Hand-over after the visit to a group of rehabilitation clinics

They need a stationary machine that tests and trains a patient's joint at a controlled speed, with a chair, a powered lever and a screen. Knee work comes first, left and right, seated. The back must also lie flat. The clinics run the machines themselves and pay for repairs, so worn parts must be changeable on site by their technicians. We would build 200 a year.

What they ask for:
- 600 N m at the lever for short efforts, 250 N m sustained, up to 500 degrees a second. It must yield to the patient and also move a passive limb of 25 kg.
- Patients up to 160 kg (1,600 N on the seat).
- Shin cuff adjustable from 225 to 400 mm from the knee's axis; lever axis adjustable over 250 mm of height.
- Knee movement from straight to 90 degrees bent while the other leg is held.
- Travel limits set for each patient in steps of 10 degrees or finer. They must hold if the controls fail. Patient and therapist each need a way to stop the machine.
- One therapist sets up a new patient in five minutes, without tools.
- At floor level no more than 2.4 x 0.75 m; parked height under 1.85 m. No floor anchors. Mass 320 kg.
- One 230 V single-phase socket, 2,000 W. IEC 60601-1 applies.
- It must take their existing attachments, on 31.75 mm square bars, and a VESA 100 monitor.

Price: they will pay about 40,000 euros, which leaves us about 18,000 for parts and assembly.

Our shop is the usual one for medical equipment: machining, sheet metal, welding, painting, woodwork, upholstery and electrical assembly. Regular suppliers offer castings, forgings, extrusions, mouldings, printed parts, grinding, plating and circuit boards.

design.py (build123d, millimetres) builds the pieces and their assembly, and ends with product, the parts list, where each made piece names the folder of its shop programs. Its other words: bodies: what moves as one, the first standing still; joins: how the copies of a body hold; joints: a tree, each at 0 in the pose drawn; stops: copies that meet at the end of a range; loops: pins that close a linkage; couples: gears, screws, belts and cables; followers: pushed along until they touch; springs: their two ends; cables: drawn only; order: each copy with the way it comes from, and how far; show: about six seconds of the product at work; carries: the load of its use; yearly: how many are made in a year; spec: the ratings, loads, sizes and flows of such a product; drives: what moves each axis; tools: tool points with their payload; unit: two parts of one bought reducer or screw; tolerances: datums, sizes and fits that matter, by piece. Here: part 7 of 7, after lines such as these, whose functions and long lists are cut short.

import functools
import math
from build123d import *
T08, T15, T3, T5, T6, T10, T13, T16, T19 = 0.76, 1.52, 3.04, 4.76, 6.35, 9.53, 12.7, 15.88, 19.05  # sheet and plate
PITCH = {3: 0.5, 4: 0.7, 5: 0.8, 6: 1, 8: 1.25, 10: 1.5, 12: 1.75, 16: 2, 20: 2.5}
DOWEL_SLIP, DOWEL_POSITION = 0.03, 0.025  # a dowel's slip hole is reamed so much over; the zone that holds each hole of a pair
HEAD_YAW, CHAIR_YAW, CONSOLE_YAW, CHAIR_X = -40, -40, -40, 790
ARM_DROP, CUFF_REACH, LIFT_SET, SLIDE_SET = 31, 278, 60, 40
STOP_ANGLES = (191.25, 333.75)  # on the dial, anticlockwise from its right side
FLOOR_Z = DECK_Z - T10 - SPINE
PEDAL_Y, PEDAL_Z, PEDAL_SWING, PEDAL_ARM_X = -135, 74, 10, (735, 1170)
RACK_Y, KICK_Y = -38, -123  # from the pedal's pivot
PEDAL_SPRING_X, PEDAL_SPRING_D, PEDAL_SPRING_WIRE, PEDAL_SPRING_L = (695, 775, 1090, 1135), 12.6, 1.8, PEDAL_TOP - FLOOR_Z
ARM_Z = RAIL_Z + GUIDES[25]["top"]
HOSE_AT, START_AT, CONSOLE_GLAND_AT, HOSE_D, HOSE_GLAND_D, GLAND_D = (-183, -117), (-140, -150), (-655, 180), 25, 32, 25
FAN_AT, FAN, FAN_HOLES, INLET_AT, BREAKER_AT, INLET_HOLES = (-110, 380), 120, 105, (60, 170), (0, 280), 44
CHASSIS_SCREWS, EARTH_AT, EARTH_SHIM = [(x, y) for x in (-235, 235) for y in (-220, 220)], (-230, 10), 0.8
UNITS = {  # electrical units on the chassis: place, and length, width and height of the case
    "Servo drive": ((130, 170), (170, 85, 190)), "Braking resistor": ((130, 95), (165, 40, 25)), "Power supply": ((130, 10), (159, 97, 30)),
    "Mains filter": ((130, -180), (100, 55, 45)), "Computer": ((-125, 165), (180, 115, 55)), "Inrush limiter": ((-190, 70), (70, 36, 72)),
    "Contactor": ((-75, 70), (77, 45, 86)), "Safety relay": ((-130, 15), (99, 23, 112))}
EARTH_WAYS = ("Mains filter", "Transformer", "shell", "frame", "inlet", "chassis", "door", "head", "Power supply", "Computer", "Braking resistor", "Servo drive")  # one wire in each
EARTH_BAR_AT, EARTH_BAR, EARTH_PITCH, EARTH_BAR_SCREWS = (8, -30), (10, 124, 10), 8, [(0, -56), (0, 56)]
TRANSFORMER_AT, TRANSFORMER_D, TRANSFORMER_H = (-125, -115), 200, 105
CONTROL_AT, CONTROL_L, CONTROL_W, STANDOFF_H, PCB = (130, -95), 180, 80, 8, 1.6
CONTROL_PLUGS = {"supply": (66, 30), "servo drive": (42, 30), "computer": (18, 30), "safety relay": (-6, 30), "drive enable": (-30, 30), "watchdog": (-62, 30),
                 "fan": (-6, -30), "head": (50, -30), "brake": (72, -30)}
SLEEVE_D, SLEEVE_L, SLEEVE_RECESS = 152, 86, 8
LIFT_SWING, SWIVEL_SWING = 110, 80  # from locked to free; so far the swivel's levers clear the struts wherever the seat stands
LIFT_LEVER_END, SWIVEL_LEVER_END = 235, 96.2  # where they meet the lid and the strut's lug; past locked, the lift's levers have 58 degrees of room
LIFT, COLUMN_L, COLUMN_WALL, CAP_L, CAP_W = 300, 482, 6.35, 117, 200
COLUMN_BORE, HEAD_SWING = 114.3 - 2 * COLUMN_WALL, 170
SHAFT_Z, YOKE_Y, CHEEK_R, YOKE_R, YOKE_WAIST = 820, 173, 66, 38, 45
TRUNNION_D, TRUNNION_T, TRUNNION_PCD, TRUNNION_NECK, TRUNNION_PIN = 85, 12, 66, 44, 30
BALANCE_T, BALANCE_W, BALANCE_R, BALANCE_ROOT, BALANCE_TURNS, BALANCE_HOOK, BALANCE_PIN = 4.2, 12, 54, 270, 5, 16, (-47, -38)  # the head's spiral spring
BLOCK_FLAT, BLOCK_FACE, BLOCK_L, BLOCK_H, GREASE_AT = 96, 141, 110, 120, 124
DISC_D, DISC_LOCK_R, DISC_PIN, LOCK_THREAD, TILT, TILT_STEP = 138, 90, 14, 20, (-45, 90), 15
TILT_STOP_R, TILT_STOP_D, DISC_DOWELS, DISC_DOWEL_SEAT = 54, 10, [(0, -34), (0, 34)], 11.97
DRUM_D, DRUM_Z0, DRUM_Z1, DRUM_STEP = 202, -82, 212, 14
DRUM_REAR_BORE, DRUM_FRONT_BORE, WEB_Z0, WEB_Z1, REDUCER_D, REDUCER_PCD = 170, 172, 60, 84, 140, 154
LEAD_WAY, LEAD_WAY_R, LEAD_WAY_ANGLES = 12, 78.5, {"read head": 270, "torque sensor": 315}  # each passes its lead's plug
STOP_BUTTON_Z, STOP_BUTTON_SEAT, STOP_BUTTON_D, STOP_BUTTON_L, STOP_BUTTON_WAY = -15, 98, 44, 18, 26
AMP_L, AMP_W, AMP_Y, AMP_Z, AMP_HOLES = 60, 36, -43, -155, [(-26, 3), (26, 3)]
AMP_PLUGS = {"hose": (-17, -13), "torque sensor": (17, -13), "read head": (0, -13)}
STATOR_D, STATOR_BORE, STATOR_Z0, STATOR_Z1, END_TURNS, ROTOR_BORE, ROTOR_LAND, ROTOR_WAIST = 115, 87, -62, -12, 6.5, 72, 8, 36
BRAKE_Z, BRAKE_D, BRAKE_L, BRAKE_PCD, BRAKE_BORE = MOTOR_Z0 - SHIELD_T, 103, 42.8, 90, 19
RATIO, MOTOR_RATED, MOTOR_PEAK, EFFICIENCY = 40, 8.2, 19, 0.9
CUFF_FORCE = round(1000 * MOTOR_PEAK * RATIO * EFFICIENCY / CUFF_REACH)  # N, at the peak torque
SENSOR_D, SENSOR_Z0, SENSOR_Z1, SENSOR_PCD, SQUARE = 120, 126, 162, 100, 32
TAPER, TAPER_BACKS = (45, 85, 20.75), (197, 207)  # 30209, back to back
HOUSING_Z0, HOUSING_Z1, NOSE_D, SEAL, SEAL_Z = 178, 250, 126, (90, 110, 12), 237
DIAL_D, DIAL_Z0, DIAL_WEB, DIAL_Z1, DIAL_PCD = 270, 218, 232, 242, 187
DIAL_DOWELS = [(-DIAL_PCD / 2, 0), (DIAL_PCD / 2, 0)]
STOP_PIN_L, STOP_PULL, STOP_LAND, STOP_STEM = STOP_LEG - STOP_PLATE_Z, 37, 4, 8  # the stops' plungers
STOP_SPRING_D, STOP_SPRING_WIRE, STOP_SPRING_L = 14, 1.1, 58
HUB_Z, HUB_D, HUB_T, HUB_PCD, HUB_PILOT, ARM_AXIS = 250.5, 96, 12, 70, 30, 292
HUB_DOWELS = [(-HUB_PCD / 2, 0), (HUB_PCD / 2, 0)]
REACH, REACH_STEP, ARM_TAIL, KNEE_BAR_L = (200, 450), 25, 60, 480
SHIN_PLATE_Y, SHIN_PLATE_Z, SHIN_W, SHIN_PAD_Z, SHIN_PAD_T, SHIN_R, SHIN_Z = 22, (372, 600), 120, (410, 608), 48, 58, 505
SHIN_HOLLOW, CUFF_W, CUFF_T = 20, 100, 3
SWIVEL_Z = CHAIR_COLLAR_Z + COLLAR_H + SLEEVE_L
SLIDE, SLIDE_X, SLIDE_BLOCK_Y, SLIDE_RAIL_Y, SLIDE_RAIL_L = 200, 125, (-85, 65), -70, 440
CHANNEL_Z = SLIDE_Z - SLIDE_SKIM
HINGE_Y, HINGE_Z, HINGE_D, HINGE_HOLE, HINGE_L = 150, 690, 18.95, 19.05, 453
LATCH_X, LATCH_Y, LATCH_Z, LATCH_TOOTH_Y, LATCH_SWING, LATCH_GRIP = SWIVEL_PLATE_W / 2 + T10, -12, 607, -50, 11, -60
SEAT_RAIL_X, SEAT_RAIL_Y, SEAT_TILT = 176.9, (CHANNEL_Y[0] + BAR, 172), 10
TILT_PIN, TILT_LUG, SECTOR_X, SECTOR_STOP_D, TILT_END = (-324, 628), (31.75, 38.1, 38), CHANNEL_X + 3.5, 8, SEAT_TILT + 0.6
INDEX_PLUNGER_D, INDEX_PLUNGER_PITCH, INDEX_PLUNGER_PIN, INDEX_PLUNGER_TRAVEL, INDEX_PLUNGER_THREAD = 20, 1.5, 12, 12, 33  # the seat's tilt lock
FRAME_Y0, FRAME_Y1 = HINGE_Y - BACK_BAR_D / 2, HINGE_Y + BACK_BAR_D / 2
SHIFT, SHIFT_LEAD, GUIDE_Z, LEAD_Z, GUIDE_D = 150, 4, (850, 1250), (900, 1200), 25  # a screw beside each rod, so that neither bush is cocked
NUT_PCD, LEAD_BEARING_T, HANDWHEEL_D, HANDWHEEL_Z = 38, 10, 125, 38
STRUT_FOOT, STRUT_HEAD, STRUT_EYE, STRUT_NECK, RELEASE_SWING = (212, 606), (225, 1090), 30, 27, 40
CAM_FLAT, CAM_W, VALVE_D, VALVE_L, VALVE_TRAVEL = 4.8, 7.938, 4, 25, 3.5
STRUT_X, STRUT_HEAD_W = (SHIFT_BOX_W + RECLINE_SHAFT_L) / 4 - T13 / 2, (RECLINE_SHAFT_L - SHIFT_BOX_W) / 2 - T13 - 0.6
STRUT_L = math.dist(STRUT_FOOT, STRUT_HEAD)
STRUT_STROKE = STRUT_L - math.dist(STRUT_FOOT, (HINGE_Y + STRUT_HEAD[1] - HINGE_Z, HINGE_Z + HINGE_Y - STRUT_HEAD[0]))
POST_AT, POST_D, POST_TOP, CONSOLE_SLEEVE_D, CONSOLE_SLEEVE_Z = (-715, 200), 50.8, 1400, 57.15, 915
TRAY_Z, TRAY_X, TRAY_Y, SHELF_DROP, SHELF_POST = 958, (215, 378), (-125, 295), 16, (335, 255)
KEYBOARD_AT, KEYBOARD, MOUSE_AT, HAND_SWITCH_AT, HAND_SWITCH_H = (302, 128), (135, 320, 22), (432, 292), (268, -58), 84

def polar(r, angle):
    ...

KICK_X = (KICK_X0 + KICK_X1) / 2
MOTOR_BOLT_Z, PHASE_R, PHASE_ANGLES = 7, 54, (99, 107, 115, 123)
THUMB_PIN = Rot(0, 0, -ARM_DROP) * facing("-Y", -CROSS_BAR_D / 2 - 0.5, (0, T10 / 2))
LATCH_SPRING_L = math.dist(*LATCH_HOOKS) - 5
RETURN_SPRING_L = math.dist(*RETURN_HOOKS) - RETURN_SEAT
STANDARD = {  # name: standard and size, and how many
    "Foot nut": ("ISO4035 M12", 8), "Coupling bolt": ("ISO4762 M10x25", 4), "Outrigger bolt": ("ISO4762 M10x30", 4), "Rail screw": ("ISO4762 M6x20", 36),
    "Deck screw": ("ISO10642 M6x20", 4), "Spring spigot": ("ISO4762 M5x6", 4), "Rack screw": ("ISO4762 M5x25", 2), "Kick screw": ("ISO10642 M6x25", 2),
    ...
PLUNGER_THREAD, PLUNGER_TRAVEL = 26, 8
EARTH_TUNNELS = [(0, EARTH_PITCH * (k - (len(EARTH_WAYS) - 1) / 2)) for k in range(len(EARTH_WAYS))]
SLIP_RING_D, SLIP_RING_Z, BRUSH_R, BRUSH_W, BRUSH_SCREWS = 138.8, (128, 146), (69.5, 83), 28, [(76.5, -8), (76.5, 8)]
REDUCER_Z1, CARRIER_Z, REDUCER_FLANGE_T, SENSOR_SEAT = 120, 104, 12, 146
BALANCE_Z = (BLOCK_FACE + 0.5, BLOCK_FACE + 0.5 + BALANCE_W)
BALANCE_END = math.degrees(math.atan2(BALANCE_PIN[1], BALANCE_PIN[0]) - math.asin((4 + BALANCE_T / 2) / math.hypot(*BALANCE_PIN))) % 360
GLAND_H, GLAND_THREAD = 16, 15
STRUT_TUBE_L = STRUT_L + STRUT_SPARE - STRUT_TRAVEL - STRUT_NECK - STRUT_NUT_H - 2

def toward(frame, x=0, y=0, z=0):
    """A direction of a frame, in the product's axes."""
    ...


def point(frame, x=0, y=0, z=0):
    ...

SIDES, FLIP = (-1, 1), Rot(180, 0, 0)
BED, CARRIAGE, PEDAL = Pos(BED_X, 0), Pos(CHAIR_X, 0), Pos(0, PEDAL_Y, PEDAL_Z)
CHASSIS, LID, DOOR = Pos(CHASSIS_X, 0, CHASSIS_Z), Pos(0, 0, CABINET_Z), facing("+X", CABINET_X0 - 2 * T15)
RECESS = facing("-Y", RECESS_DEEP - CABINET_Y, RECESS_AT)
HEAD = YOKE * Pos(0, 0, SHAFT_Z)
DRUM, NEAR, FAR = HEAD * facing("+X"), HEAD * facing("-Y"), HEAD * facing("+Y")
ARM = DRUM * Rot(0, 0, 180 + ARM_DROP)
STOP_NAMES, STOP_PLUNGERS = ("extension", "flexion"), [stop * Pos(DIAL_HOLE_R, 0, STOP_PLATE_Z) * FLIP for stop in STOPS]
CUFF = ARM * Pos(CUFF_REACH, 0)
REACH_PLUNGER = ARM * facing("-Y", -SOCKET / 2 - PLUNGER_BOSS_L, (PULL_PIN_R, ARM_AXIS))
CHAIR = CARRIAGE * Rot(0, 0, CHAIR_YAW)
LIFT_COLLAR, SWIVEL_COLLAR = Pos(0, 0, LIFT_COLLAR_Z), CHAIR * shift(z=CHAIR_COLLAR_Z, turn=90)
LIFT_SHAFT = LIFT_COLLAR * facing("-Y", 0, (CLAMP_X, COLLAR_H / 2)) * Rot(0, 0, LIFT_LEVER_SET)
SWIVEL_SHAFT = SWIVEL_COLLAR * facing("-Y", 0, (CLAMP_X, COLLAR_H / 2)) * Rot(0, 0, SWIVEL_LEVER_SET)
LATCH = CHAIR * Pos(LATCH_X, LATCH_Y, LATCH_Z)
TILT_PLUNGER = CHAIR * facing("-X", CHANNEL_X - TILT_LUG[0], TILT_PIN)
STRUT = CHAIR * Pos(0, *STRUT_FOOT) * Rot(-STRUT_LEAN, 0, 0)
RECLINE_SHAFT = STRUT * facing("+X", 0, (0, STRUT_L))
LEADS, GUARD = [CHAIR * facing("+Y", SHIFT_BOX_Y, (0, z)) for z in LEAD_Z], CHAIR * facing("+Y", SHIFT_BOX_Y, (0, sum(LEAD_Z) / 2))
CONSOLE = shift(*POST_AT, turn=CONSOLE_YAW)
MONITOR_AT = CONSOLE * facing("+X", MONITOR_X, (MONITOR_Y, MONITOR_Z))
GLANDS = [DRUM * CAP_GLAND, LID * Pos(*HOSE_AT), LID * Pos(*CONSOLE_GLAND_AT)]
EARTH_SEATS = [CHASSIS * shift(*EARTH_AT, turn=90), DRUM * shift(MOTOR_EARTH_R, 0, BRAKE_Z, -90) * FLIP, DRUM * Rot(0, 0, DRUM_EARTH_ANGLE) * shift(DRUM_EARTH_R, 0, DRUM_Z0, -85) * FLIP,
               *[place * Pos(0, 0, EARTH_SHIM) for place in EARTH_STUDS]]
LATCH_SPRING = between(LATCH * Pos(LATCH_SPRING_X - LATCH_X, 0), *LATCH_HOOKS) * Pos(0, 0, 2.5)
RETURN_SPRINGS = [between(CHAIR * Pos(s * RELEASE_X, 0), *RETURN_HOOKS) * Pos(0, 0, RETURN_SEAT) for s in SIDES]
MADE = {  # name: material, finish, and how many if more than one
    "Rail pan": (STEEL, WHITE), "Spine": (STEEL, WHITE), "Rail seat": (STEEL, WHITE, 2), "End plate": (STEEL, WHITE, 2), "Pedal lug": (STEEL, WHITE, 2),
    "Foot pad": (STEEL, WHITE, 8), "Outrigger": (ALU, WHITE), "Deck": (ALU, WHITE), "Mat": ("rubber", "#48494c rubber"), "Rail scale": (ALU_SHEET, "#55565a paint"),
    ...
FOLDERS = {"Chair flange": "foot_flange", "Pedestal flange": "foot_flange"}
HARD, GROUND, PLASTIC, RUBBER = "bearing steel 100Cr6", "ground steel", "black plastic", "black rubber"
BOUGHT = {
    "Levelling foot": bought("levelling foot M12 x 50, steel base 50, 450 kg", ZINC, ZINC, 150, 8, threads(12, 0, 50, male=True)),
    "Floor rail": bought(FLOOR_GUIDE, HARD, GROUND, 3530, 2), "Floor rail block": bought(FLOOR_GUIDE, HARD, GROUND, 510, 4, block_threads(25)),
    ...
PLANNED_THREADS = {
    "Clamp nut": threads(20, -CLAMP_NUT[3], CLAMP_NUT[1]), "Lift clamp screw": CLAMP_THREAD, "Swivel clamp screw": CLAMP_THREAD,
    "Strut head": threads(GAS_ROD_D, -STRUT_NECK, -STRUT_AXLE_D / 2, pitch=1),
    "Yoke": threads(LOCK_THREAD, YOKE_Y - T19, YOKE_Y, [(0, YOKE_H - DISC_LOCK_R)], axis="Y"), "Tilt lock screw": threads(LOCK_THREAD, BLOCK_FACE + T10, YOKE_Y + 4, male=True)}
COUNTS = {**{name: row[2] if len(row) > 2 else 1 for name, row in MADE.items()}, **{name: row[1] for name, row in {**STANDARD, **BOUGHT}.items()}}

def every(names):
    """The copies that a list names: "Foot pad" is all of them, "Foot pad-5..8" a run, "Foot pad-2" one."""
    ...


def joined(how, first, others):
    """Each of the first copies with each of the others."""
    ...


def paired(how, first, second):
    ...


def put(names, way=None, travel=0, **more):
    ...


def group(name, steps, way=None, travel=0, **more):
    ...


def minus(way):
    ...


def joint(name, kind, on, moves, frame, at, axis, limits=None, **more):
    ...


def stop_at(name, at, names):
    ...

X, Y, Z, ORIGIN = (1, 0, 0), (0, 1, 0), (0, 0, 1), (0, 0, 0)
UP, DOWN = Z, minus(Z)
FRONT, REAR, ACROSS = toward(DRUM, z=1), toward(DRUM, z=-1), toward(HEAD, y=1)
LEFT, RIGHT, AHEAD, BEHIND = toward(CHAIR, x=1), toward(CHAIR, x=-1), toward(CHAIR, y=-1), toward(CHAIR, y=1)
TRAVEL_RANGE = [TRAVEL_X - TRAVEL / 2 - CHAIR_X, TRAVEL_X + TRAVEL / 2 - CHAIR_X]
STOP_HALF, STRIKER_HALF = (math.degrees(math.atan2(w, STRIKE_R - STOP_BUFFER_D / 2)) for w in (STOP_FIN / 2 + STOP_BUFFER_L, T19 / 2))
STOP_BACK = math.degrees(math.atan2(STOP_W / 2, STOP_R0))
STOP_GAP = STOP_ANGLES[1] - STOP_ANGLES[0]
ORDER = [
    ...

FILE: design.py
    *group("knee lever", [
        put("Knee bar"), put("Knee stub", toward(ARM, x=1), 20), put("Cross bar", FRONT, 110), put("Square plug-1", toward(ARM, x=-1), 20),
        *group("shin pad", [put("Shin plate"), *[put(names, toward(ARM, y=-1), 20) for names in ("Shin collar, Shin lug", "Cuff clip", "Clip screw")],
                            put("Thumb pin", toward(CUFF * THUMB_PIN, z=1), 15), put("Shin pad", toward(ARM, y=1), 20), put("Cuff", in_place="threaded")], FRONT, 215),
        put("Wave washer", FRONT, 10), put("Shin washer", FRONT, 10), put("Shin screw", FRONT, 25)], toward(ARM, x=1), 380),
    put("Index plunger-1, Index pin-1", toward(ARM, y=-1), 40), put("Lock screw", FRONT, 25),
    *group("console", [
        put("Console sleeve"), put("Tray", DOWN, 60), put("Tray gusset", DOWN, 50), put("Monitor bracket", UP, 180), put("Sleeve cap", UP, 20), put("Knob boss-6", toward(CONSOLE, x=-1), 20),
        put("Shelf post", DOWN, 20), put("Mouse shelf", DOWN, 20)], UP, 500),
    put("Console pivot", UP, 30), put("Knob-6", toward(CONSOLE, x=-1), 25), put("Monitor, Screen", toward(CONSOLE, x=1), 20), put("Monitor screw", toward(CONSOLE, x=-1), 20),
    put("Keyboard, Keys", UP, 20), put("Mouse", UP, 50), put("Hand switch, Hand switch button", UP, 40)]

JOINS = [
    *joined("weld", "Rail pan", "Spine, Rail seat, End plate, Pedal lug, Rack stop, Spring stud, Foot pad-1..4"), *joined("weld", "Spine", "End plate"),
    *joined("crimp", "Spine", "Rivet nut"),  # each is upset behind the tube's wall
    *joined("weld", "Twist post", "Plinth floor, Twist finger"), *paired("weld", "Door, Near side, Cross beam", "Earth stud"), *joined("weld", "Lid rib, Bulkhead", "Near side, Far side"),
    *joined("weld", "Near side", "Sheet nut-1..2, Sheet nut-5..7"), *joined("weld", "Far side", "Sheet nut-3..4, Sheet nut-8..16"), *joined("weld", "Door", "Sheet nut-17..20"),
    *joined("weld", "Strut beam", "Strut lug, Strut cheek"), *joined("weld", "Tray gusset", "Tray, Console sleeve"),
    *joined("weld", "Near beam, Far beam", "Cross beam, Plinth floor"), *paired("weld", "Near beam, Far beam, Near beam, Far beam", "Foot pad-5..8"),
    *joined("weld", "Plinth floor, Plinth top", "Plinth cheek, Plinth front"), *joined("weld", "Pedestal", "Pedestal flange, Guide sleeve-1"),
    *joined("weld", "Nose", "Near side, Far side"), *joined("weld", "Plinth top", "Nose tab"), *joined("weld", "Post", "Post foot, Post plug"), *joined("weld", "Carriage top", "Carriage spacer, Carriage skirt"),
    *joined("weld", "Chair pillar", "Chair flange, Spindle"), *paired("weld", "Lever link", "Lever handle, Recline handle"), *joined("weld", "Lift column", "Column cap, Twist strip"),
    *joined("weld", "Arm socket", "Arm hub, Striker, Plunger boss, Lock boss"), *joined("weld", "Knee stub", "Knee bar"), *joined("press", "Cross bar", "Knee stub"),
    *joined("weld", "Shin plate", "Shin collar, Shin lug"), *joined("press", "Shin collar", "Thumb pin"),
    *joined("weld", "Swivel plate", "Guide sleeve-2, Latch post"), *joined("weld", "Seat channel", "Notch strip, Strut beam, Tilt lug, Side handle, Back stop"),
    *joined("weld", "Seat pan", "Seat rail, Seat front tube, Tilt sector, Socket-2..3, Strap loop"), *joined("weld", "Seat front tube", "Seat rail, Socket-1"),
    *paired("weld", "Socket, Restraint sleeve, Console sleeve", "Knob boss"), *joined("weld", "Restraint link", "Restraint arm, Restraint sleeve"), *joined("weld", "Restraint post", "Socket-4"),
    *joined("weld", "Drop tube", "Roller axle"), *joined("weld", "Cross tube", "Back bar, Guide plate, Shift box side"), *paired("weld", "Back bar", "Grab rail"),
    *joined("weld", "Shift box", "Shift box side, Weld nut"), *paired("weld", "Shift box side", "Shaft boss"), *joined("weld", "Cross tube-2", "Return lug"), *joined("press", "Strut axle", "Shaft bush"),
    *paired("press", "Seat bush, Back bush, Axle bush", "Seat rail, Back bar, Shaft boss"), *joined("weld", "Console sleeve", "Sleeve cap, Tray, Monitor bracket"), *joined("weld", "Shelf post", "Tray, Mouse shelf"),
    *paired("press", "Guide bush", "Guide sleeve"), *paired("press", "Trunnion bush", "Trunnion block"), *joined("press", "Rotor shaft", "Motor bearing inner"),
    *joined("press", "Motor bearing outer-2", "Motor case"), *joined("press", "Bearing housing", "Output bearing cup, Shaft seal"),
    *joined("press", "Output shaft", "Output bearing cone, Hub dowel"), *joined("press", "Drum", "Dial dowel"), *paired("press", "Tilt stop, Tommy bar", "Yoke, Tilt lock screw"),
    *paired("press", "Stop guide", "Range stop-1, Range stop-1, Range stop-2, Range stop-2"), *paired("press", "Lever pin", "Lever link"),
    *joined("press", "Recline shaft", "Release pin"), *joined("press", "Handwheel", "Handwheel pin"), *joined("press", "Latch post", "Latch stop, Post anchor"),
    *paired("press", "Slide latch, Tilt sector", "Latch anchor, Sector stop"), *paired("press", "Tube plug", "Back bar"), *joined("press", "Roller, Axle plug", "Roller axle"),
    *paired("press", "Handle plug", "Side handle"), *[[f"Lever plug-{k + 1}", every("Lever handle, Recline handle")[k // 2], "press"] for k in range(COUNTS["Lever plug"])],
    *joined("press", "Seat board", "Tee nut-1..4"), *joined("press", "Back board", "Tee nut-5..8"), *joined("press", "Headrest board", "Tee nut-9..12"),
    *joined("press", "Trunnion block-2", "Disc dowel"), *paired("press", "Balance pin, Sensor dowel", "Trunnion block-1, Reducer output"), *paired("press", "Pulley", "Pulley pin"), *joined("press", "Strut beam", "Beam plug"),
    *paired("press", "Square plug", "Knee bar, Restraint post, Restraint post, Drop tube, Drop tube, Restraint arm"), *paired("glue", "Guide tape", "Guide ring"),
    *[join for k in (1, 2) for join in joined("glue", f"Clamp collar-{k}", f"Clamp lining-{2 * k - 1}..{2 * k}") + joined("press", f"Guide sleeve-{k}", f"Collar dowel-{2 * k - 1}..{2 * k}")],
    *joined("glue", "Deck", "Mat, Rail scale"), *paired("glue", "Swivel scale, Degree band, Switch recess", "Lid, Chair pillar, Near side"),
    *paired("glue", "Stator, Rotor, Magnet ring, Slip ring, Shin pad", "Motor case, Rotor shaft, Torque sensor, Torque sensor, Shin plate"),
    *joined("glue", "Near side", "Lid spacer-1..2"), *joined("glue", "Far side", "Lid spacer-3..4"),
    *joined("glue", "Encoder hub", "Rotor shaft"),
    *joined("glue", "Roller", "Comfort pad"),  # it sticks by hook-and-loop tape, and comes off
    *[join for name in ("Seat", "Back", "Headrest") for join in joined("glue", f"{name} foam", f"{name} board, {name} cover")],  # the covers are also stapled to the boards
    *paired("tie", "Chest strap", "Lap belt"),  # a loop round the belt, sewn shut, which slides along it
    *paired("tie", "Shoulder strap", "Anchor plate-3..4"), *paired("tie", "Shoulder strap", "Strap adjuster"),  # loops, sewn shut with a box stitch
    *joined("tie", "Thigh strap", "Strap loop-1..2"),  # turned round the loops, and closed by hook-and-loop tape
    *joined("glue", "Cuff", "Shin plate"),  # threaded through the plate, whose back takes its pull; hook-and-loop tape keeps it in place
    *joined("rests", "Tray", "Keyboard, Hand switch"), *joined("rests", "Mouse shelf", "Mouse")]

BODIES = {
    "base": "Rail pan",
    "pedal": "Pedal arm, Rack, Rack screw, Spring spigot, Kick board, Kick edge, Kick screw",
    "carriage": "Floor rail block, Carriage arm, Block screw, Pawl, Pawl screw, Carriage top, Carriage spacer, Carriage skirt, Carriage screw, Chair flange, Chair bolt, "
                "Chair pillar, Spindle, Degree band, Thrust bearing race, Keeper, Keeper screw",
    "swivel": "Thrust bearing washer, Swivel plate, Guide sleeve-2, Guide bush-2, Clamp collar-2, Clamp lining-3..4, Opening spring-2, Collar dowel-3..4, Guide ring-2, Guide tape-2, "
              "Clamp nut-2, Clamp nut screw-3..4, Swivel collar screw, Slide block, Slide block screw, Latch post, Latch pivot, Latch stop, Post anchor, Latch spring",
    "swivel lever": "Swivel clamp screw, Needle bearing-2, Lever link-3..4, Lever handle-3..4, Lever plug-5..8, Lever pin-3..4",
    "latch": "Slide latch, Latch grip, Latch anchor",
    "seat slide": "Seat channel, Slide rail, Slide rail screw, Slide stop, Notch strip, Strut lug, Strut pivot, Tilt lug, Seat index plunger, Side handle, Handle plug, "
                  "Slide stop nut, Strut beam, Beam plug, Strut cheek, Back stop, Hinge rod, Hinge washer, Hinge screw",
    "seat pin": "Seat index pin",
    "seat": "Seat rail, Seat bush, Seat front tube, Seat pan, Tilt sector, Sector stop, Socket, Knob boss-1..5, Knob-1..5, Strap loop, Seat board, Seat foam, Seat cover, Tee nut-1..4, "
            "Seat screw, Thigh strap, Restraint post, Restraint arm, Restraint link, Restraint sleeve, Drop tube, Roller axle, Roller, Axle plug, Square plug-2..6, Comfort pad",
    "back frame": "Back bar, Back bush, Tube plug, Cross tube, Grab rail, Guide plate, Rod bush, Rod bush screw, Shift box, Shift box side, Weld nut, Lead bearing, Lead bearing screw, "
                  "Shaft boss, Axle bush, Return lug, Return spring, Timing belt, Belt guard, Guard screw",
    "crank": "Lead screw, Pulley-1, Pulley pin-1, Handwheel, Handwheel pin", "upper screw": "Upper screw, Pulley-2, Pulley pin-2",
    "strut tubes": "Strut tube", "strut rods": "Strut rod, Strut nut, Strut head, Strut axle, Shaft bush", "right valve": "Valve pin-1", "left valve": "Valve pin-2",
    "recline lever": "Recline shaft, Release pin, Lever link-5..6, Recline handle, Lever plug-9..12, Lever pin-5..6",
    "backrest": "Back plate, Guide rod, Guide screw, Nut carrier, Carrier screw, Lead nut, Lead nut screw, Back board, Back foam, Back cover, Headrest board, Headrest foam, "
                "Headrest cover, Tee nut-5..12, Cushion screw, Lap belt, Buckle, Buckle button, Shoulder strap, Chest strap, Strap adjuster, Belt bracket, Anchor plate, "
                "Strap screw, Anchor screw, Anchor nut",
    "lift lever": "Lift clamp screw, Needle bearing-1, Lever link-1..2, Lever handle-1..2, Lever plug-1..4, Lever pin-1..2",
    "column": "Lift column, Twist strip, Column cap, Gas spring rod, Gas spring nut, Yoke, Yoke bolt, Trunnion, Trunnion screw, Tilt stop, Drag pad, Drag spring, Drag screw",
    "tilt lock": "Tilt lock screw, Tommy bar",
    "head": "Drum, Trunnion block, Saddle bolt, Trunnion bush, Grease cup, Lock disc, Disc screw, Disc dowel, Stop button, Rear cap, Cap screw, Hose gland-1, Gland nut-1, Amplifier board, "
            "Amplifier screw, Motor case, Motor bolt, Stator, Motor bearing outer, End shield, Shield screw, Brake, Brake screw, Encoder, Encoder screw, Reducer, Reducer bolt, "
            "Read head, Read head screw, Bearing housing, Output bearing cup, Shaft seal, Dial, Dial dowel, Dial screw, "
            "Balance spring, Balance pin, Button plate, Button screw, Button nut-3, Brush block, Brush screw, Preload washer, Earth washer-2..3, Earth lug-2..3, Earth screw-2..3",
    "rotor": "Rotor shaft, Rotor, Key, Motor bearing inner, Brake disc, Encoder hub, Limiter hub, Limiter sleeve, Reducer input",
    "input arm": "Reducer output, Torque sensor, Sensor dowel, Sensor bolt, Slip ring, Magnet ring, Output shaft, Output bearing cone, Bearing nut, Arm hub, Hub dowel, Hub screw, Arm socket, Striker, "
                 "Plunger boss, Index plunger-1, Lock boss, Lock screw",
    "reach pin": "Index pin-1",
    "knee lever": "Knee bar, Knee stub, Cross bar, Wave washer, Shin washer, Shin screw, Square plug-1",
    "shin pad": "Shin collar, Thumb pin, Shin lug, Shin plate, Shin pad, Cuff, Cuff clip, Clip screw",
    "extension stop": "Range stop-1, Stop plate-1, Stop screw-1..2, Stop guide-1..2, Stop buffer-1, Stop knob-1, Stop barrel-1, Barrel screw-1..2, Stop spring-1",
    "flexion stop": "Range stop-2, Stop plate-2, Stop screw-3..4, Stop guide-3..4, Stop buffer-2, Stop knob-2, Stop barrel-2, Barrel screw-3..4, Stop spring-2",
    "extension pin": "Stop pin-1, Pull knob-1", "flexion pin": "Stop pin-2, Pull knob-2",
    "console": "Console sleeve, Sleeve cap, Tray, Tray gusset, Shelf post, Mouse shelf, Monitor bracket, Knob boss-6, Knob-6, Monitor, Screen, Monitor screw, Keyboard, Keys, Mouse, "
               "Hand switch, Hand switch button"}

# A collar is drawn locked. 80 to 110 degrees of its lever are 0.55 to 0.75 mm at the screw: 0.2 for the squeeze, and the rest by which the disc springs push the slit open.
# 100 N on a lever gives 15.9 kN, 13.8 kN of it for the linings: they bear 7 MPa and hold 1,950 N m (a dry thread asks 133 N for as much), against 1,730 from the peak torque
# at the shortest reach; two dowels pass that on to the sleeve. The thread locks itself, with a lead of 2.5 degrees against 5.3 of friction.
HEAD_TURN = [-HEAD_SWING - HEAD_YAW, HEAD_SWING - HEAD_YAW]
CHAIR_AWAY = {"pedal": PEDAL_SWING, "chair travel": TRAVEL_RANGE[1]}
HEAD_FREE = {**CHAIR_AWAY, "swivel lever": SWIVEL_SWING, "chair swivel": -CHAIR_YAW, "lift lever": LIFT_SWING, "console": 130}
VALVES = ("right valve", "left valve")
JOINTS = [
    joint("pedal", "hinge", "base", "pedal", PEDAL, (KICK_X, 0, 0), X, [0, PEDAL_SWING]),
    joint("chair travel", "slide", "base", "carriage", CARRIAGE, (0, 0, ARM_Z), X, TRAVEL_RANGE, holds_by=every("Pawl, Rack"), after={
        "pedal": PEDAL_SWING, "console": 130, "head.slide": LIFT - LIFT_SET, "head.turn": HEAD_TURN[1], "swivel lever": SWIVEL_SWING, "chair swivel": -CHAIR_YAW,
        "latch": LATCH_SWING, "seat slide": SLIDE - SLIDE_SET}),  # the head is set and locked again before the chair comes up to it
    joint("chair swivel", "hinge", "carriage", "swivel", CARRIAGE, (0, 0, SWIVEL_Z - SLEEVE_L / 2), Z, holds_by=every("Clamp lining-3, Spindle"), after={**CHAIR_AWAY, "swivel lever": SWIVEL_SWING}),
    joint("swivel lever", "screw", "swivel", "swivel lever", SWIVEL_SHAFT, ORIGIN, Z, [0, SWIVEL_LEVER_END], pitch=PITCH[20]),
    joint("latch", "hinge", "swivel", "latch", LATCH, (T10 / 2, 0, 0), X, [0, LATCH_SWING]),
    joint("seat slide", "slide", "swivel", "seat slide", CHAIR, (0, 0, CHANNEL_Z), Y, [-SLIDE_SET, SLIDE - SLIDE_SET], holds_by=every("Slide latch, Notch strip"), after={**CHAIR_AWAY, "latch": LATCH_SWING}),
    joint("seat pin", "slide", "seat slide", "seat pin", TILT_PLUNGER, ORIGIN, Z, [0, INDEX_PLUNGER_TRAVEL]),
    joint("seat tilt", "hinge", "seat slide", "seat", CHAIR, (0, HINGE_Y, HINGE_Z), minus(X), [0, TILT_END], holds_by=every("Seat index pin, Tilt sector"), after={"seat pin": INDEX_PLUNGER_TRAVEL}),
    joint("recline", "hinge", "seat slide", "back frame", CHAIR, (0, HINGE_Y, HINGE_Z), minus(X), [0, 90], holds_by=every("Strut tube-1, Strut rod-1"), after={"recline lever": RELEASE_SWING}),
    joint("strut foot", "hinge", "seat slide", "strut tubes", STRUT, ORIGIN, X),
    joint("strut", "slide", "strut tubes", "strut rods", STRUT, (0, 0, STRUT_TUBE_L), Z, [-STRUT_STROKE, 0]),
    *[joint(name, "slide", "strut rods", name, STRUT, (s * STRUT_X, 0, STRUT_L - STRUT_NECK), minus(Z), [0, VALVE_TRAVEL]) for s, name in zip(SIDES, VALVES)],
    joint("recline lever", "hinge", "strut rods", "recline lever", RECLINE_SHAFT, ORIGIN, Z, [0, RELEASE_SWING]),
    joint("crank", "hinge", "back frame", "crank", LEADS[0], (0, 0, LEAD_BEARING_T / 2), Z, [0, 360 * SHIFT / SHIFT_LEAD]),
    joint("upper screw", "hinge", "back frame", "upper screw", LEADS[1], (0, 0, LEAD_BEARING_T / 2), Z),
    joint("back shift", "slide", "back frame", "backrest", CHAIR, (0, FRAME_Y1, sum(GUIDE_Z) / 2), minus(Y), [0, SHIFT]),
    joint("lift lever", "screw", "base", "lift lever", LIFT_SHAFT, ORIGIN, Z, [0, LIFT_LEVER_END], pitch=PITCH[20]),
    joint("head", "turn-slide", "base", "column", LIFT_COLLAR, ORIGIN, Z, {"slide": [-LIFT_SET, LIFT - LIFT_SET], "turn": HEAD_TURN}, holds_by=every("Clamp lining-1, Lift column"), after=HEAD_FREE),
    joint("tilt lock", "screw", "column", "tilt lock", FAR, (0, DISC_LOCK_R, YOKE_Y), Z, [0, 4320], pitch=PITCH[LOCK_THREAD], comes_out=True),
    joint("head tilt", "hinge", "column", "head", HEAD, ORIGIN, minus(Y), list(TILT), holds_by=every("Tilt lock screw, Lock disc"), after={**HEAD_FREE, "head.slide": LIFT - LIFT_SET, "tilt lock": 1800}),
    joint("output", "hinge", "head", "input arm", DRUM, (0, 0, sum(TAPER_BACKS) / 2), Z, [-160, 160]),
    joint("rotor", "hinge", "head", "rotor", DRUM, (0, 0, (STATOR_Z0 + STATOR_Z1) / 2), Z),
    joint("reach pin", "slide", "input arm", "reach pin", REACH_PLUNGER, ORIGIN, Z, [0, PLUNGER_TRAVEL]),
    joint("cuff reach", "slide", "input arm", "knee lever", ARM, (0, 0, ARM_AXIS), X, [REACH[0] - CUFF_REACH, 7 * REACH_STEP], comes_out=True,
          holds_by=every("Index pin-1, Knee bar"), after={"reach pin": PLUNGER_TRAVEL}),
    joint("shin pad", "hinge", "knee lever", "shin pad", CUFF, (0, 0, SHIN_Z), Z, holds_by=every("Wave washer, Shin lug")),
    *[joint(f"{name} pin", "slide", f"{name} stop", f"{name} pin", place, ORIGIN, Z, [0, STOP_PULL]) for name, place in zip(STOP_NAMES, STOP_PLUNGERS)],
    joint("extension stop", "hinge", "head", "extension stop", DRUM, (0, 0, DIAL_Z1), Z, [STOP_GAP + 2 * STOP_BACK - 360, 180 + ARM_DROP - STOP_ANGLES[0] - STOP_HALF - STRIKER_HALF],
          holds_by=every("Stop pin-1, Dial"), after={"extension pin": STOP_PULL}),
    joint("flexion stop", "hinge", "head", "flexion stop", DRUM, (0, 0, DIAL_Z1), Z, [180 + ARM_DROP - STOP_ANGLES[1] + STOP_HALF + STRIKER_HALF, 360 - STOP_GAP - 2 * STOP_BACK],
          holds_by=every("Stop pin-2, Dial"), after={"flexion pin": STOP_PULL}),
    joint("console", "hinge", "base", "console", CONSOLE, (0, 0, POST_TOP - 200), Z, holds_by=every("Knob-6, Post"))]

WORLD = Pos()


def via(body, frame, at, way):
    return [body, point(frame, *at), toward(frame, *Vector(way).normalized())]

def cable(d, *stations, finish=RUBBER):
    return {"d": d, "finish": finish, "through": list(stations)}


def terminal(name, dx=0, dy=0):
    """A point on top of an electrical unit, on the chassis."""
    others = {"Transformer": (TRANSFORMER_AT, (0, 0, TRANSFORMER_H)), "Control board": (CONTROL_AT, (0, 0, STANDOFF_H + PCB))}
    (x, y), (_, _, top) = {**UNITS, **others}[name]
    return (x + dx, y + dy, top)


def plug_of(name):
    return terminal("Control board", *CONTROL_PLUGS[name])


def amplifier(name, way):
    x, y = AMP_PLUGS[name]
    return via("head", DRUM, (x, AMP_Y + y, AMP_Z + PCB), way)


def arch(d, start, end, height, finish=RUBBER):
    across = (end[0] - start[0], end[1] - start[1], 0)
    crown = via("base", CHASSIS, (start[0] + across[0] / 2, start[1] + across[1] / 2, height), across)
    return cable(d, via("base", CHASSIS, start, UP), crown, via("base", CHASSIS, end, DOWN), finish=finish)


def riser(d, start, *stations):
    return cable(d, via("base", CHASSIS, start, UP), *stations)


def in_drum(r, angle, z, out=0, round_=0, along=0, body="head"):
    return via(body, DRUM * Rot(0, 0, angle), (r, 0, z), (out, round_, along))


def through_gland(body, gland, across, way):
    """Two stations in a gland's bore; UP leads out of the housing."""
    return [via(body, gland, (*across, z), way) for z in (-GLAND_THREAD, 6)[::way[2]]]


def from_hose(d, across, *stations, finish=RUBBER):
    return cable(d, *through_gland("head", GLANDS[0], across, DOWN), *stations, finish=finish)


def to_console(d, start, across, *stations):
    return riser(d, start, *through_gland("base", GLANDS[2], across, UP), *stations)


def lug_end(k, body="base"):
    return via(body, EARTH_SEATS[k], (-22, 0, EARTH_SHIM + 2.75), X)


def earth_way(name):
    return (EARTH_BAR_AT[0], EARTH_BAR_AT[1] + EARTH_TUNNELS[EARTH_WAYS.index(name)][1], EARTH_BAR[2])


def earth_wire(name, *stations):
    """2.5 mm2, from its own way in the earth bar."""
    return cable(3.5, via("base", CHASSIS, earth_way(name), UP), *stations, finish=EARTH)


def to_front(d, name, *stations):
    """From the amplifier board past the motor, and through its own hole in the drum's web."""
    angle = LEAD_WAY_ANGLES[name]
    return cable(d, amplifier(name, (0, -0.3, 1)), *[in_drum(LEAD_WAY_R, angle, z, along=1) for z in (BRAKE_Z - 6, WEB_Z0 - 10, WEB_Z1 + REDUCER_FLANGE_T + 4)], *stations)


EARTH = "#8fb52c plastic"

# Supply: inlet 230 V, mains switch with breaker 10 A in the door, inrush limiter, filter, isolation transformer 2 kVA, which bears the motor's strokes of a second or less.
# The inlet's earth has a way of its own in the earth bar, and so has the wire to each unit and to chassis, door, shell, frame and the head's drum.
# Each ring terminal takes one wire, and lies on bare metal with a serrated washer. The motor is earthed once more through its cable.
# 230 V: contactor to servo drive (14 A, 36 A peak) with its braking resistor; power supply; computer, which feeds the monitor 12 V.
# 24 V 6 A: safety relay, which the green switch enables and the start button resets, and control board; the board switches brake (1 A) and fan, and makes 5 V for the head's amplifier.
# The hose holds the head's earth, the motor cable (three phases and earth of 1.5 mm2 for 11 A, 26 A peak, and the thermistor's pair), brake pair, encoder cable, amplifier cable and stop cable.
# Encoder and thermistor go to the drive. Torque sensor (over its slip ring) and absolute read head plug into the amplifier board, which sends both readings over RS-485; its cable runs pin for pin.
# Stop button and hand switch each have four cores of their own to the safety relay, and lie in series in its two channels, which it tests for cross faults.
# Each channel also runs through a watchdog relay on the control board, one for the controller and one for the supervisor; the drive's enable runs through both.
# The supervisor listens on both buses, and checks the head's torque and angle against the patient's limits and against the drive's own current and encoder.
# A relay drops 10 ms after its chip stops beating: on a limit passed, a disagreement, a silent link, the drive's fault line, or a hung program.
# When a channel opens, the drive brakes at its peak torque (10 degrees from 500 a second); 0.1 s later the relay takes away the torque, and drops contactor and brake (800 N m at the lever).
CABLES = [
    cable(8, via("base", DOOR, (*INLET_AT, 26), Z), via("base", DOOR, (INLET_AT[0] - 26, INLET_AT[1] + 55, 88), (-0.5, 1, 0.2)), via("base", DOOR, (BREAKER_AT[0] + 8, BREAKER_AT[1], 45), minus(Z))),
    cable(8, via("base", DOOR, (BREAKER_AT[0] - 8, BREAKER_AT[1], 45), Z), via("base", CHASSIS, (-270, 25, 160), (1, 0.6, 0)), via("base", CHASSIS, terminal("Inrush limiter", -22), DOWN)),
    earth_wire("inlet", via("base", CHASSIS, (-130, -22, 140), minus(X)), via("base", DOOR, (INLET_AT[0] - 10, INLET_AT[1], 26), minus(Z))),
    earth_wire("chassis", via("base", CHASSIS, (-120, -14, 128), minus(X)), via("base", CHASSIS, (-225, -45, 60), (-0.3, 0, -1)), lug_end(0)),
    earth_wire("door", via("base", CHASSIS, (-110, -8, 175), (-1, 0, 0.2)), via("base", WORLD, (-720, 45, 300), (-1, 0.4, 0)), lug_end(3)),
    earth_wire("shell", via("base", CHASSIS, (-110, -45, 150), minus(X)), via("base", WORLD, (-720, -90, 220), (-0.6, -1, 0)), lug_end(4)),
    earth_wire("frame", via("base", CHASSIS, (-120, -34, 134), minus(X)), via("base", WORLD, (-690, -38, 160), (-1, 0, -1)), lug_end(5)),
    earth_wire("head", via("base", CHASSIS, (110, -50, 240), (1, -0.5, 1)), *through_gland("base", GLANDS[1], (-7.5, 2.5), UP)),
    from_hose(3.5, (-7.5, 2.5), in_drum(80, 95, -112, 0.3, -1, 0.8), lug_end(2, "head"), finish=EARTH),
    *[arch(3.5, earth_way(name), terminal(name, *at), height, EARTH) for name, at, height in (
        ("Mains filter", (-35, 15), 100), ("Transformer", (62, -20), 150), ("Power supply", (-65, -10), 65), ("Computer", (70, -35), 160), ("Braking resistor", (-70, 0), 85), ("Servo drive", (-70, -35), 230))],
    arch(4, terminal("Safety relay", 40, 7), terminal("Servo drive", -45, 10), 290),
    riser(4.5, terminal("Servo drive", 70, -15), via("base", CHASSIS, (222, 20, 270), minus(Y)), *through_gland("base", GLANDS[1], (7, -2), UP)),
    arch(8, terminal("Inrush limiter", 22), terminal("Mains filter", -35), 240), arch(8, terminal("Mains filter", 35), terminal("Transformer", 45, -45), 185),
    arch(8, terminal("Transformer", 45, 45), terminal("Contactor", 22), 190), arch(6, terminal("Transformer", 64), terminal("Power supply", -65, -25), 165),
    arch(6, terminal("Transformer", -45, 45), terminal("Computer", -60), 270), arch(8, terminal("Contactor", -22), terminal("Servo drive", -65, -20), 250),
    arch(6, terminal("Servo drive", 0, -30), terminal("Braking resistor", 0, -10), 215), arch(4, terminal("Power supply", 60, -25), plug_of("supply"), 80),
    arch(4, terminal("Power supply", -65, 25), terminal("Safety relay", 40), 160), arch(4, terminal("Safety relay", 25), terminal("Contactor", 0, 12), 150),
    arch(4, terminal("Safety relay", 10), plug_of("safety relay"), 205), arch(6, plug_of("servo drive"), terminal("Servo drive", 50, -20), 260),
    arch(4.5, plug_of("computer"), terminal("Computer", 60), 300), arch(4, plug_of("watchdog"), terminal("Safety relay", 0, -7), 225),
    arch(4, plug_of("drive enable"), terminal("Servo drive", -25, -25), 275),
    riser(4, plug_of("fan"), via("base", CHASSIS, (-100, -150, 290), minus(X)), via("base", DOOR, (FAN_AT[0] - 55, FAN_AT[1] + 35, T15 + 25), minus(Z))),
    riser(10, terminal("Servo drive", 20, 15), via("base", CHASSIS, (185, 40, 280), minus(Y)), *through_gland("base", GLANDS[1], (0, 4), UP)),
    riser(5, plug_of("head"), *through_gland("base", GLANDS[1], (1, -6.5), UP)), riser(3.5, plug_of("brake"), *through_gland("base", GLANDS[1], (-3.5, -7.5), UP)),
    riser(4, terminal("Safety relay", -32, 7), via("base", CHASSIS, (60, -60, 270), (1, -0.4, 0)), *through_gland("base", GLANDS[1], (-7, -3), UP)),
    riser(4, terminal("Safety relay", -10), via("base", CHASSIS, (0, -80, 255), (1, -1, 0)), via("base", RECESS, (0, 0, -30), Z)),
    riser(4, terminal("Safety relay", -25), via("base", CHASSIS, (100, -70, 300), (1, -0.4, 0)), via("base", LID, (*START_AT, -30), UP)),
    cable(HOSE_D, via("head", GLANDS[0], (0, 0, 6), Z), via("head", HEAD, (-255, 62, 48), (-0.45, 0.65, -0.6)), via("column", WORLD, (-244, 355, 713), (-0.55, 0, -0.85)),
          via("base", WORLD, (-363, 214, 554), (-0.35, -0.9, -0.25)), via("base", WORLD, (-388, -15, 538), (0.3, -1, 0)), via("base", WORLD, (-262, -108, 562), (1, -0.2, 0.15)),
          via("base", GLANDS[1], (0, 0, 6), DOWN)),
    *[from_hose(d, (-4, y), in_drum(PHASE_R, angle, BRAKE_Z - 8, along=1), in_drum(PHASE_R, angle, STATOR_Z0 - END_TURNS, along=1))
      for d, y, angle in zip((2.5, 3, 3, 3), (-7.5, -4, 0, 4), PHASE_ANGLES)],
    from_hose(3, (-1, -7), in_drum(66, 70, -112, round_=-1), lug_end(1, "head"), finish=EARTH),
    from_hose(3.5, (1, 6), in_drum(68, 135, -122, round_=1), in_drum(BRAKE_D / 2, 155, -120, out=-1)),
    from_hose(4.5, (5, 3), in_drum(70, 140, -130, round_=1), in_drum(55, 168, -146, -0.8, 0.4, -0.4), in_drum(24, 165, -148, out=-1)),
    from_hose(4, (0, 0), in_drum(74, 150, -112, round_=1), in_drum(68, 210, -128, 0, 1, -0.4), amplifier("hose", (0.5, 0, -1))),
    from_hose(4, (4, -4), in_drum(77, 105, -90, along=1), in_drum(73, 90, STOP_BUTTON_Z - 20, along=1), in_drum(STOP_BUTTON_SEAT + T3 - STOP_BUTTON_L, 90, STOP_BUTTON_Z, 1, 0, 0.5)),
    to_front(3.5, "torque sensor", in_drum(LEAD_WAY_R, 328, 122, 0, 1, 0.6), via("head", DRUM, (BRUSH_SCREWS[0][0], -BRUSH_W / 2, SLIP_RING_Z[0]), Y)),
    cable(2, in_drum(SENSOR_D / 2, 0, SENSOR_Z1 - 6, 1, 1.5, body="input arm"), in_drum(SENSOR_D / 2 + 5, 18, SENSOR_Z1 - 6, round_=1, body="input arm"),
          in_drum(SENSOR_D / 2 + 5, 34, SLIP_RING_Z[1], 0, 0.5, -1, "input arm")),
    to_front(3, "read head", in_drum(LEAD_WAY_R, 270, HOUSING_Z0 - 28, along=1), in_drum(55, 270, HOUSING_Z0 - 5, out=-1)),
    to_console(7, terminal("Computer", -20, 20), (3, 2), via("base", WORLD, (POST_AT[0] + 48, POST_AT[1] - 25, 760), UP), via("console", CONSOLE, (50, -56, TRAY_Z), UP),
               via("console", MONITOR_AT, (-90, -110, -40), (0, 0.5, 1)), via("console", MONITOR_AT, (-90, -100, 0), Z)),
    to_console(4, terminal("Safety relay", -40), (-4, -4), via("console", CONSOLE, (85, -20, 860), (0.2, 0, 1)), via("console", CONSOLE, (160, -25, 690), X), via("console", CONSOLE, (*HAND_SWITCH_AT, TRAY_Z + T5 - 25), UP)),
    to_console(4, terminal("Computer", -45, 35), (-4, 4), via("console", CONSOLE, (75, 10, 900), (0.2, 0, 1)), via("console", CONSOLE, (140, 5, 735), (1, 0.3, 0)), via("console", CONSOLE, (190, 130, TRAY_Z - 15), UP),
               via("console", CONSOLE, (KEYBOARD_AT[0] - KEYBOARD[0] / 2, 130, TRAY_Z + T5 + 8), X)),
    cable(3, via("console", CONSOLE, (KEYBOARD_AT[0], KEYBOARD_AT[1] + KEYBOARD[1] / 2, TRAY_Z + T5 + 8), Y), via("console", CONSOLE, (340, 322, TRAY_Z), (1, 0, -0.2)),
          via("console", CONSOLE, (MOUSE_AT[0] - 52, MOUSE_AT[1], TRAY_Z - SHELF_DROP + 6), X))]

SHIN_AT = point(CUFF, 0, SHIN_PLATE_Y + T6 + SHIN_PAD_T - SHIN_HOLLOW, SHIN_Z)


def dowelled(dowels, z, *datums):
    """The datums are the face that seats, and then its register."""
    return {"general": "ISO 2768-mK", "datums": [list(at) for at in datums], "features": [{"at": [*at, z], "size": "H7", "position": DOWEL_POSITION} for at in dowels]}


TOLERANCES = {
    "Drum": dowelled(DIAL_DOWELS, DRUM_Z1 - 3, (*polar(DIAL_PCD / 2, 60), DRUM_Z1), (0, DRUM_FRONT_BORE / 2, DRUM_Z1 - 3)),
    "Bearing housing": dowelled(DIAL_DOWELS, DRUM_Z1 + 3, (*polar(DIAL_PCD / 2, 60), DRUM_Z1), (0, DRUM_FRONT_BORE / 2, DRUM_Z1 - 3)),
    "Dial": dowelled(DIAL_DOWELS, DIAL_WEB + 3, (*polar(DIAL_PCD / 2, 60), DIAL_WEB), (0, NOSE_D / 2, DIAL_WEB + 3)),
    "Output shaft": dowelled(HUB_DOWELS, HUB_Z - 3, (0, HUB_PILOT / 2 + 5, HUB_Z), (0, HUB_PILOT / 2, HUB_Z + 3)),
    "Arm hub": dowelled(HUB_DOWELS, 3, (0, HUB_PILOT / 2 + 5, 0), (0, 0, 3)),
    "Trunnion block": dowelled(DISC_DOWELS, BLOCK_FACE - 3, (TRUNNION_PIN, 0, BLOCK_FACE), (0, 0, BLOCK_FACE - 3)),
    "Lock disc": dowelled(DISC_DOWELS, T10 / 2, (TRUNNION_PIN, 0, 0))}

product = {
    "name": "Isokinetic joint tester and trainer",
    "yearly": 200,
    "pieces": {
        **{name: {"folder": FOLDERS.get(name, name.lower().replace(" ", "_")), "material": row[0], "finish": row[1], **({"threads": PLANNED_THREADS[name]} if name in PLANNED_THREADS else {})}
           for name, row in MADE.items()},
        **{name: {"bought": row[0]} for name, row in STANDARD.items()}, **{name: row[0] for name, row in BOUGHT.items()}},
    "bodies": {name: every(names) for name, names in BODIES.items()},
    "joins": JOINS,
    "joints": JOINTS,
    "stops": [
        stop_at("pedal", 0, "Pedal arm-1, Rail pan"), stop_at("pedal", PEDAL_SWING, "Pedal arm-1, Rail pan"),
        stop_at("chair travel", TRAVEL_RANGE[0], "Floor rail block-1, Near buffer-1"), stop_at("chair travel", TRAVEL_RANGE[1], "Floor rail block-2, Far buffer-1"),
        stop_at("latch", LATCH_SWING, "Slide latch, Latch stop"), stop_at("seat slide", -SLIDE_SET, "Slide block-2, Slide stop-2"),
        stop_at("seat slide", SLIDE - SLIDE_SET, "Slide block-1, Slide stop-1"), stop_at("seat tilt", 0, "Seat pan, Seat channel"),
        stop_at("seat tilt", TILT_END, "Sector stop, Tilt lug"), stop_at("recline", 0, "Back bar-1, Back stop-1"), stop_at("recline", 90, "Back bar-1, Back stop-1"),
        stop_at("recline lever", 0, "Release pin-1, Strut axle"), stop_at("recline lever", RELEASE_SWING, "Release pin-1, Strut axle"),
        stop_at("head.slide", -LIFT_SET, "Lift column, Plinth floor"), stop_at("head.slide", LIFT - LIFT_SET, "Gas spring rod, Gas spring tube"),
        *[stop_at("head.turn", end, "Twist strip, Twist finger") for end in HEAD_TURN],
        stop_at("head tilt", TILT[0], "Tilt stop, Lock disc"), stop_at("head tilt", TILT[1], "Tilt stop, Lock disc"),
        *[stop_at(f"{name} pin", at, f"Stop pin-{k}, {other}-{k}") for k, name in enumerate(STOP_NAMES, 1) for at, other in ((0, "Stop plate"), (STOP_PULL, "Stop barrel"))],
        stop_at("cuff reach", REACH[0] - CUFF_REACH, "Knee stub, Arm socket")],
    "loops": [{"between": ["strut rods", "back frame"], "at": point(RECLINE_SHAFT), "axis": LEFT}],
    "followers": [{"joint": name, "between": every(f"Valve pin-{k}, Recline shaft"), "toward": -1} for k, name in enumerate(VALVES, 1)],
    "couples": [{"follows": "rotor", "drive": "output", "ratio": RATIO, "between": every("Reducer input, Reducer output"), "unit": True},
                {"follows": "back shift", "drive": "crank", "ratio": SHIFT_LEAD / 360, "between": every("Lead nut-1, Lead screw")},
                {"follows": "back shift", "drive": "upper screw", "ratio": SHIFT_LEAD / 360, "between": every("Lead nut-2, Upper screw")},
                {"follows": "upper screw", "drive": "crank", "between": every("Pulley-2, Pulley-1"), "belt": "Timing belt-1"}],
    "springs": [*[{"copy": f"Pedal spring-{k}", "from": ["base", [x, PEDAL_Y + RACK_Y, FLOOR_Z]], "to": ["pedal", [x, PEDAL_Y + RACK_Y, FLOOR_Z + PEDAL_SPRING_L]]}
                  for k, x in enumerate(PEDAL_SPRING_X, 1)],
                {"copy": "Balance spring-1", "from": ["column", point(NEAR, *polar(BALANCE_HOOK + 3, BALANCE_ROOT), sum(BALANCE_Z) / 2)],
                 "to": ["head", point(NEAR, *polar(math.hypot(*BALANCE_PIN), BALANCE_END), sum(BALANCE_Z) / 2)]},
                *[{"copy": f"Return spring-{k}", "from": ["recline lever", point(place)], "to": ["back frame", point(place, z=RETURN_SPRING_L)]} for k, place in enumerate(RETURN_SPRINGS, 1)],
                *[{"copy": f"Stop spring-{k}", "from": [f"{name} pin", point(place, z=STOP_LAND)], "to": [f"{name} stop", point(place, z=STOP_LAND + STOP_SPRING_L)]}
                  for k, (name, place) in enumerate(zip(STOP_NAMES, STOP_PLUNGERS), 1)],
                {"copy": "Latch spring-1", "from": ["latch", point(LATCH_SPRING)], "to": ["swivel", point(LATCH_SPRING, z=LATCH_SPRING_L)]}],
    "drives": [{"joint": "output", "by": every("Stator, Rotor"), "rated": round(MOTOR_RATED * RATIO * EFFICIENCY), "peak": round(MOTOR_PEAK * RATIO * EFFICIENCY), "speed": 500, "brake": True}],
    "tools": [{"on": "Shin pad-1", "at": SHIN_AT, "payload_kg": 25}],
    "cables": CABLES,
    "order": ORDER,
    "tolerances": TOLERANCES,
    "show": [
        {"move": {"output": 50}, "seconds": 1.2}, {"move": {"output": 0}, "seconds": 0.7}, {"move": {"output": 50}, "seconds": 0.7}, {"move": {"output": 0}, "seconds": 0.6},
        {"move": {"pedal": PEDAL_SWING, "swivel lever": SWIVEL_SWING, "lift lever": LIFT_SWING, "recline lever": RELEASE_SWING, "latch": LATCH_SWING, "tilt lock": 1800,
                  "seat pin": INDEX_PLUNGER_TRAVEL}, "seconds": 0.4},
        {"move": {"chair travel": TRAVEL_RANGE[1], "console": 50}, "seconds": 0.9},
        {"move": {"chair swivel": -50, "recline": 55, "seat slide": 100, "head.slide": 180, "head.turn": 40}, "seconds": 1.3},
        {"move": {"head tilt": 45, "output": 110, "crank": 5400, "seat tilt": SEAT_TILT}, "seconds": 1.2}],
    "carries": [{"on": ["Seat cover-1"], "newtons": 1600}],
    "spec": {"grams": 320000,
             "volts": 230, "watts": 2000, "mates": [["Monitor bracket-1", "VESA 100"]],
             "loads": [{"on": "Shin plate-1", "newtons": CUFF_FORCE, "way": toward(ARM, y=-1), "at": point(CUFF, 0, SHIN_PLATE_Y + T6, SHIN_Z)}]},
}
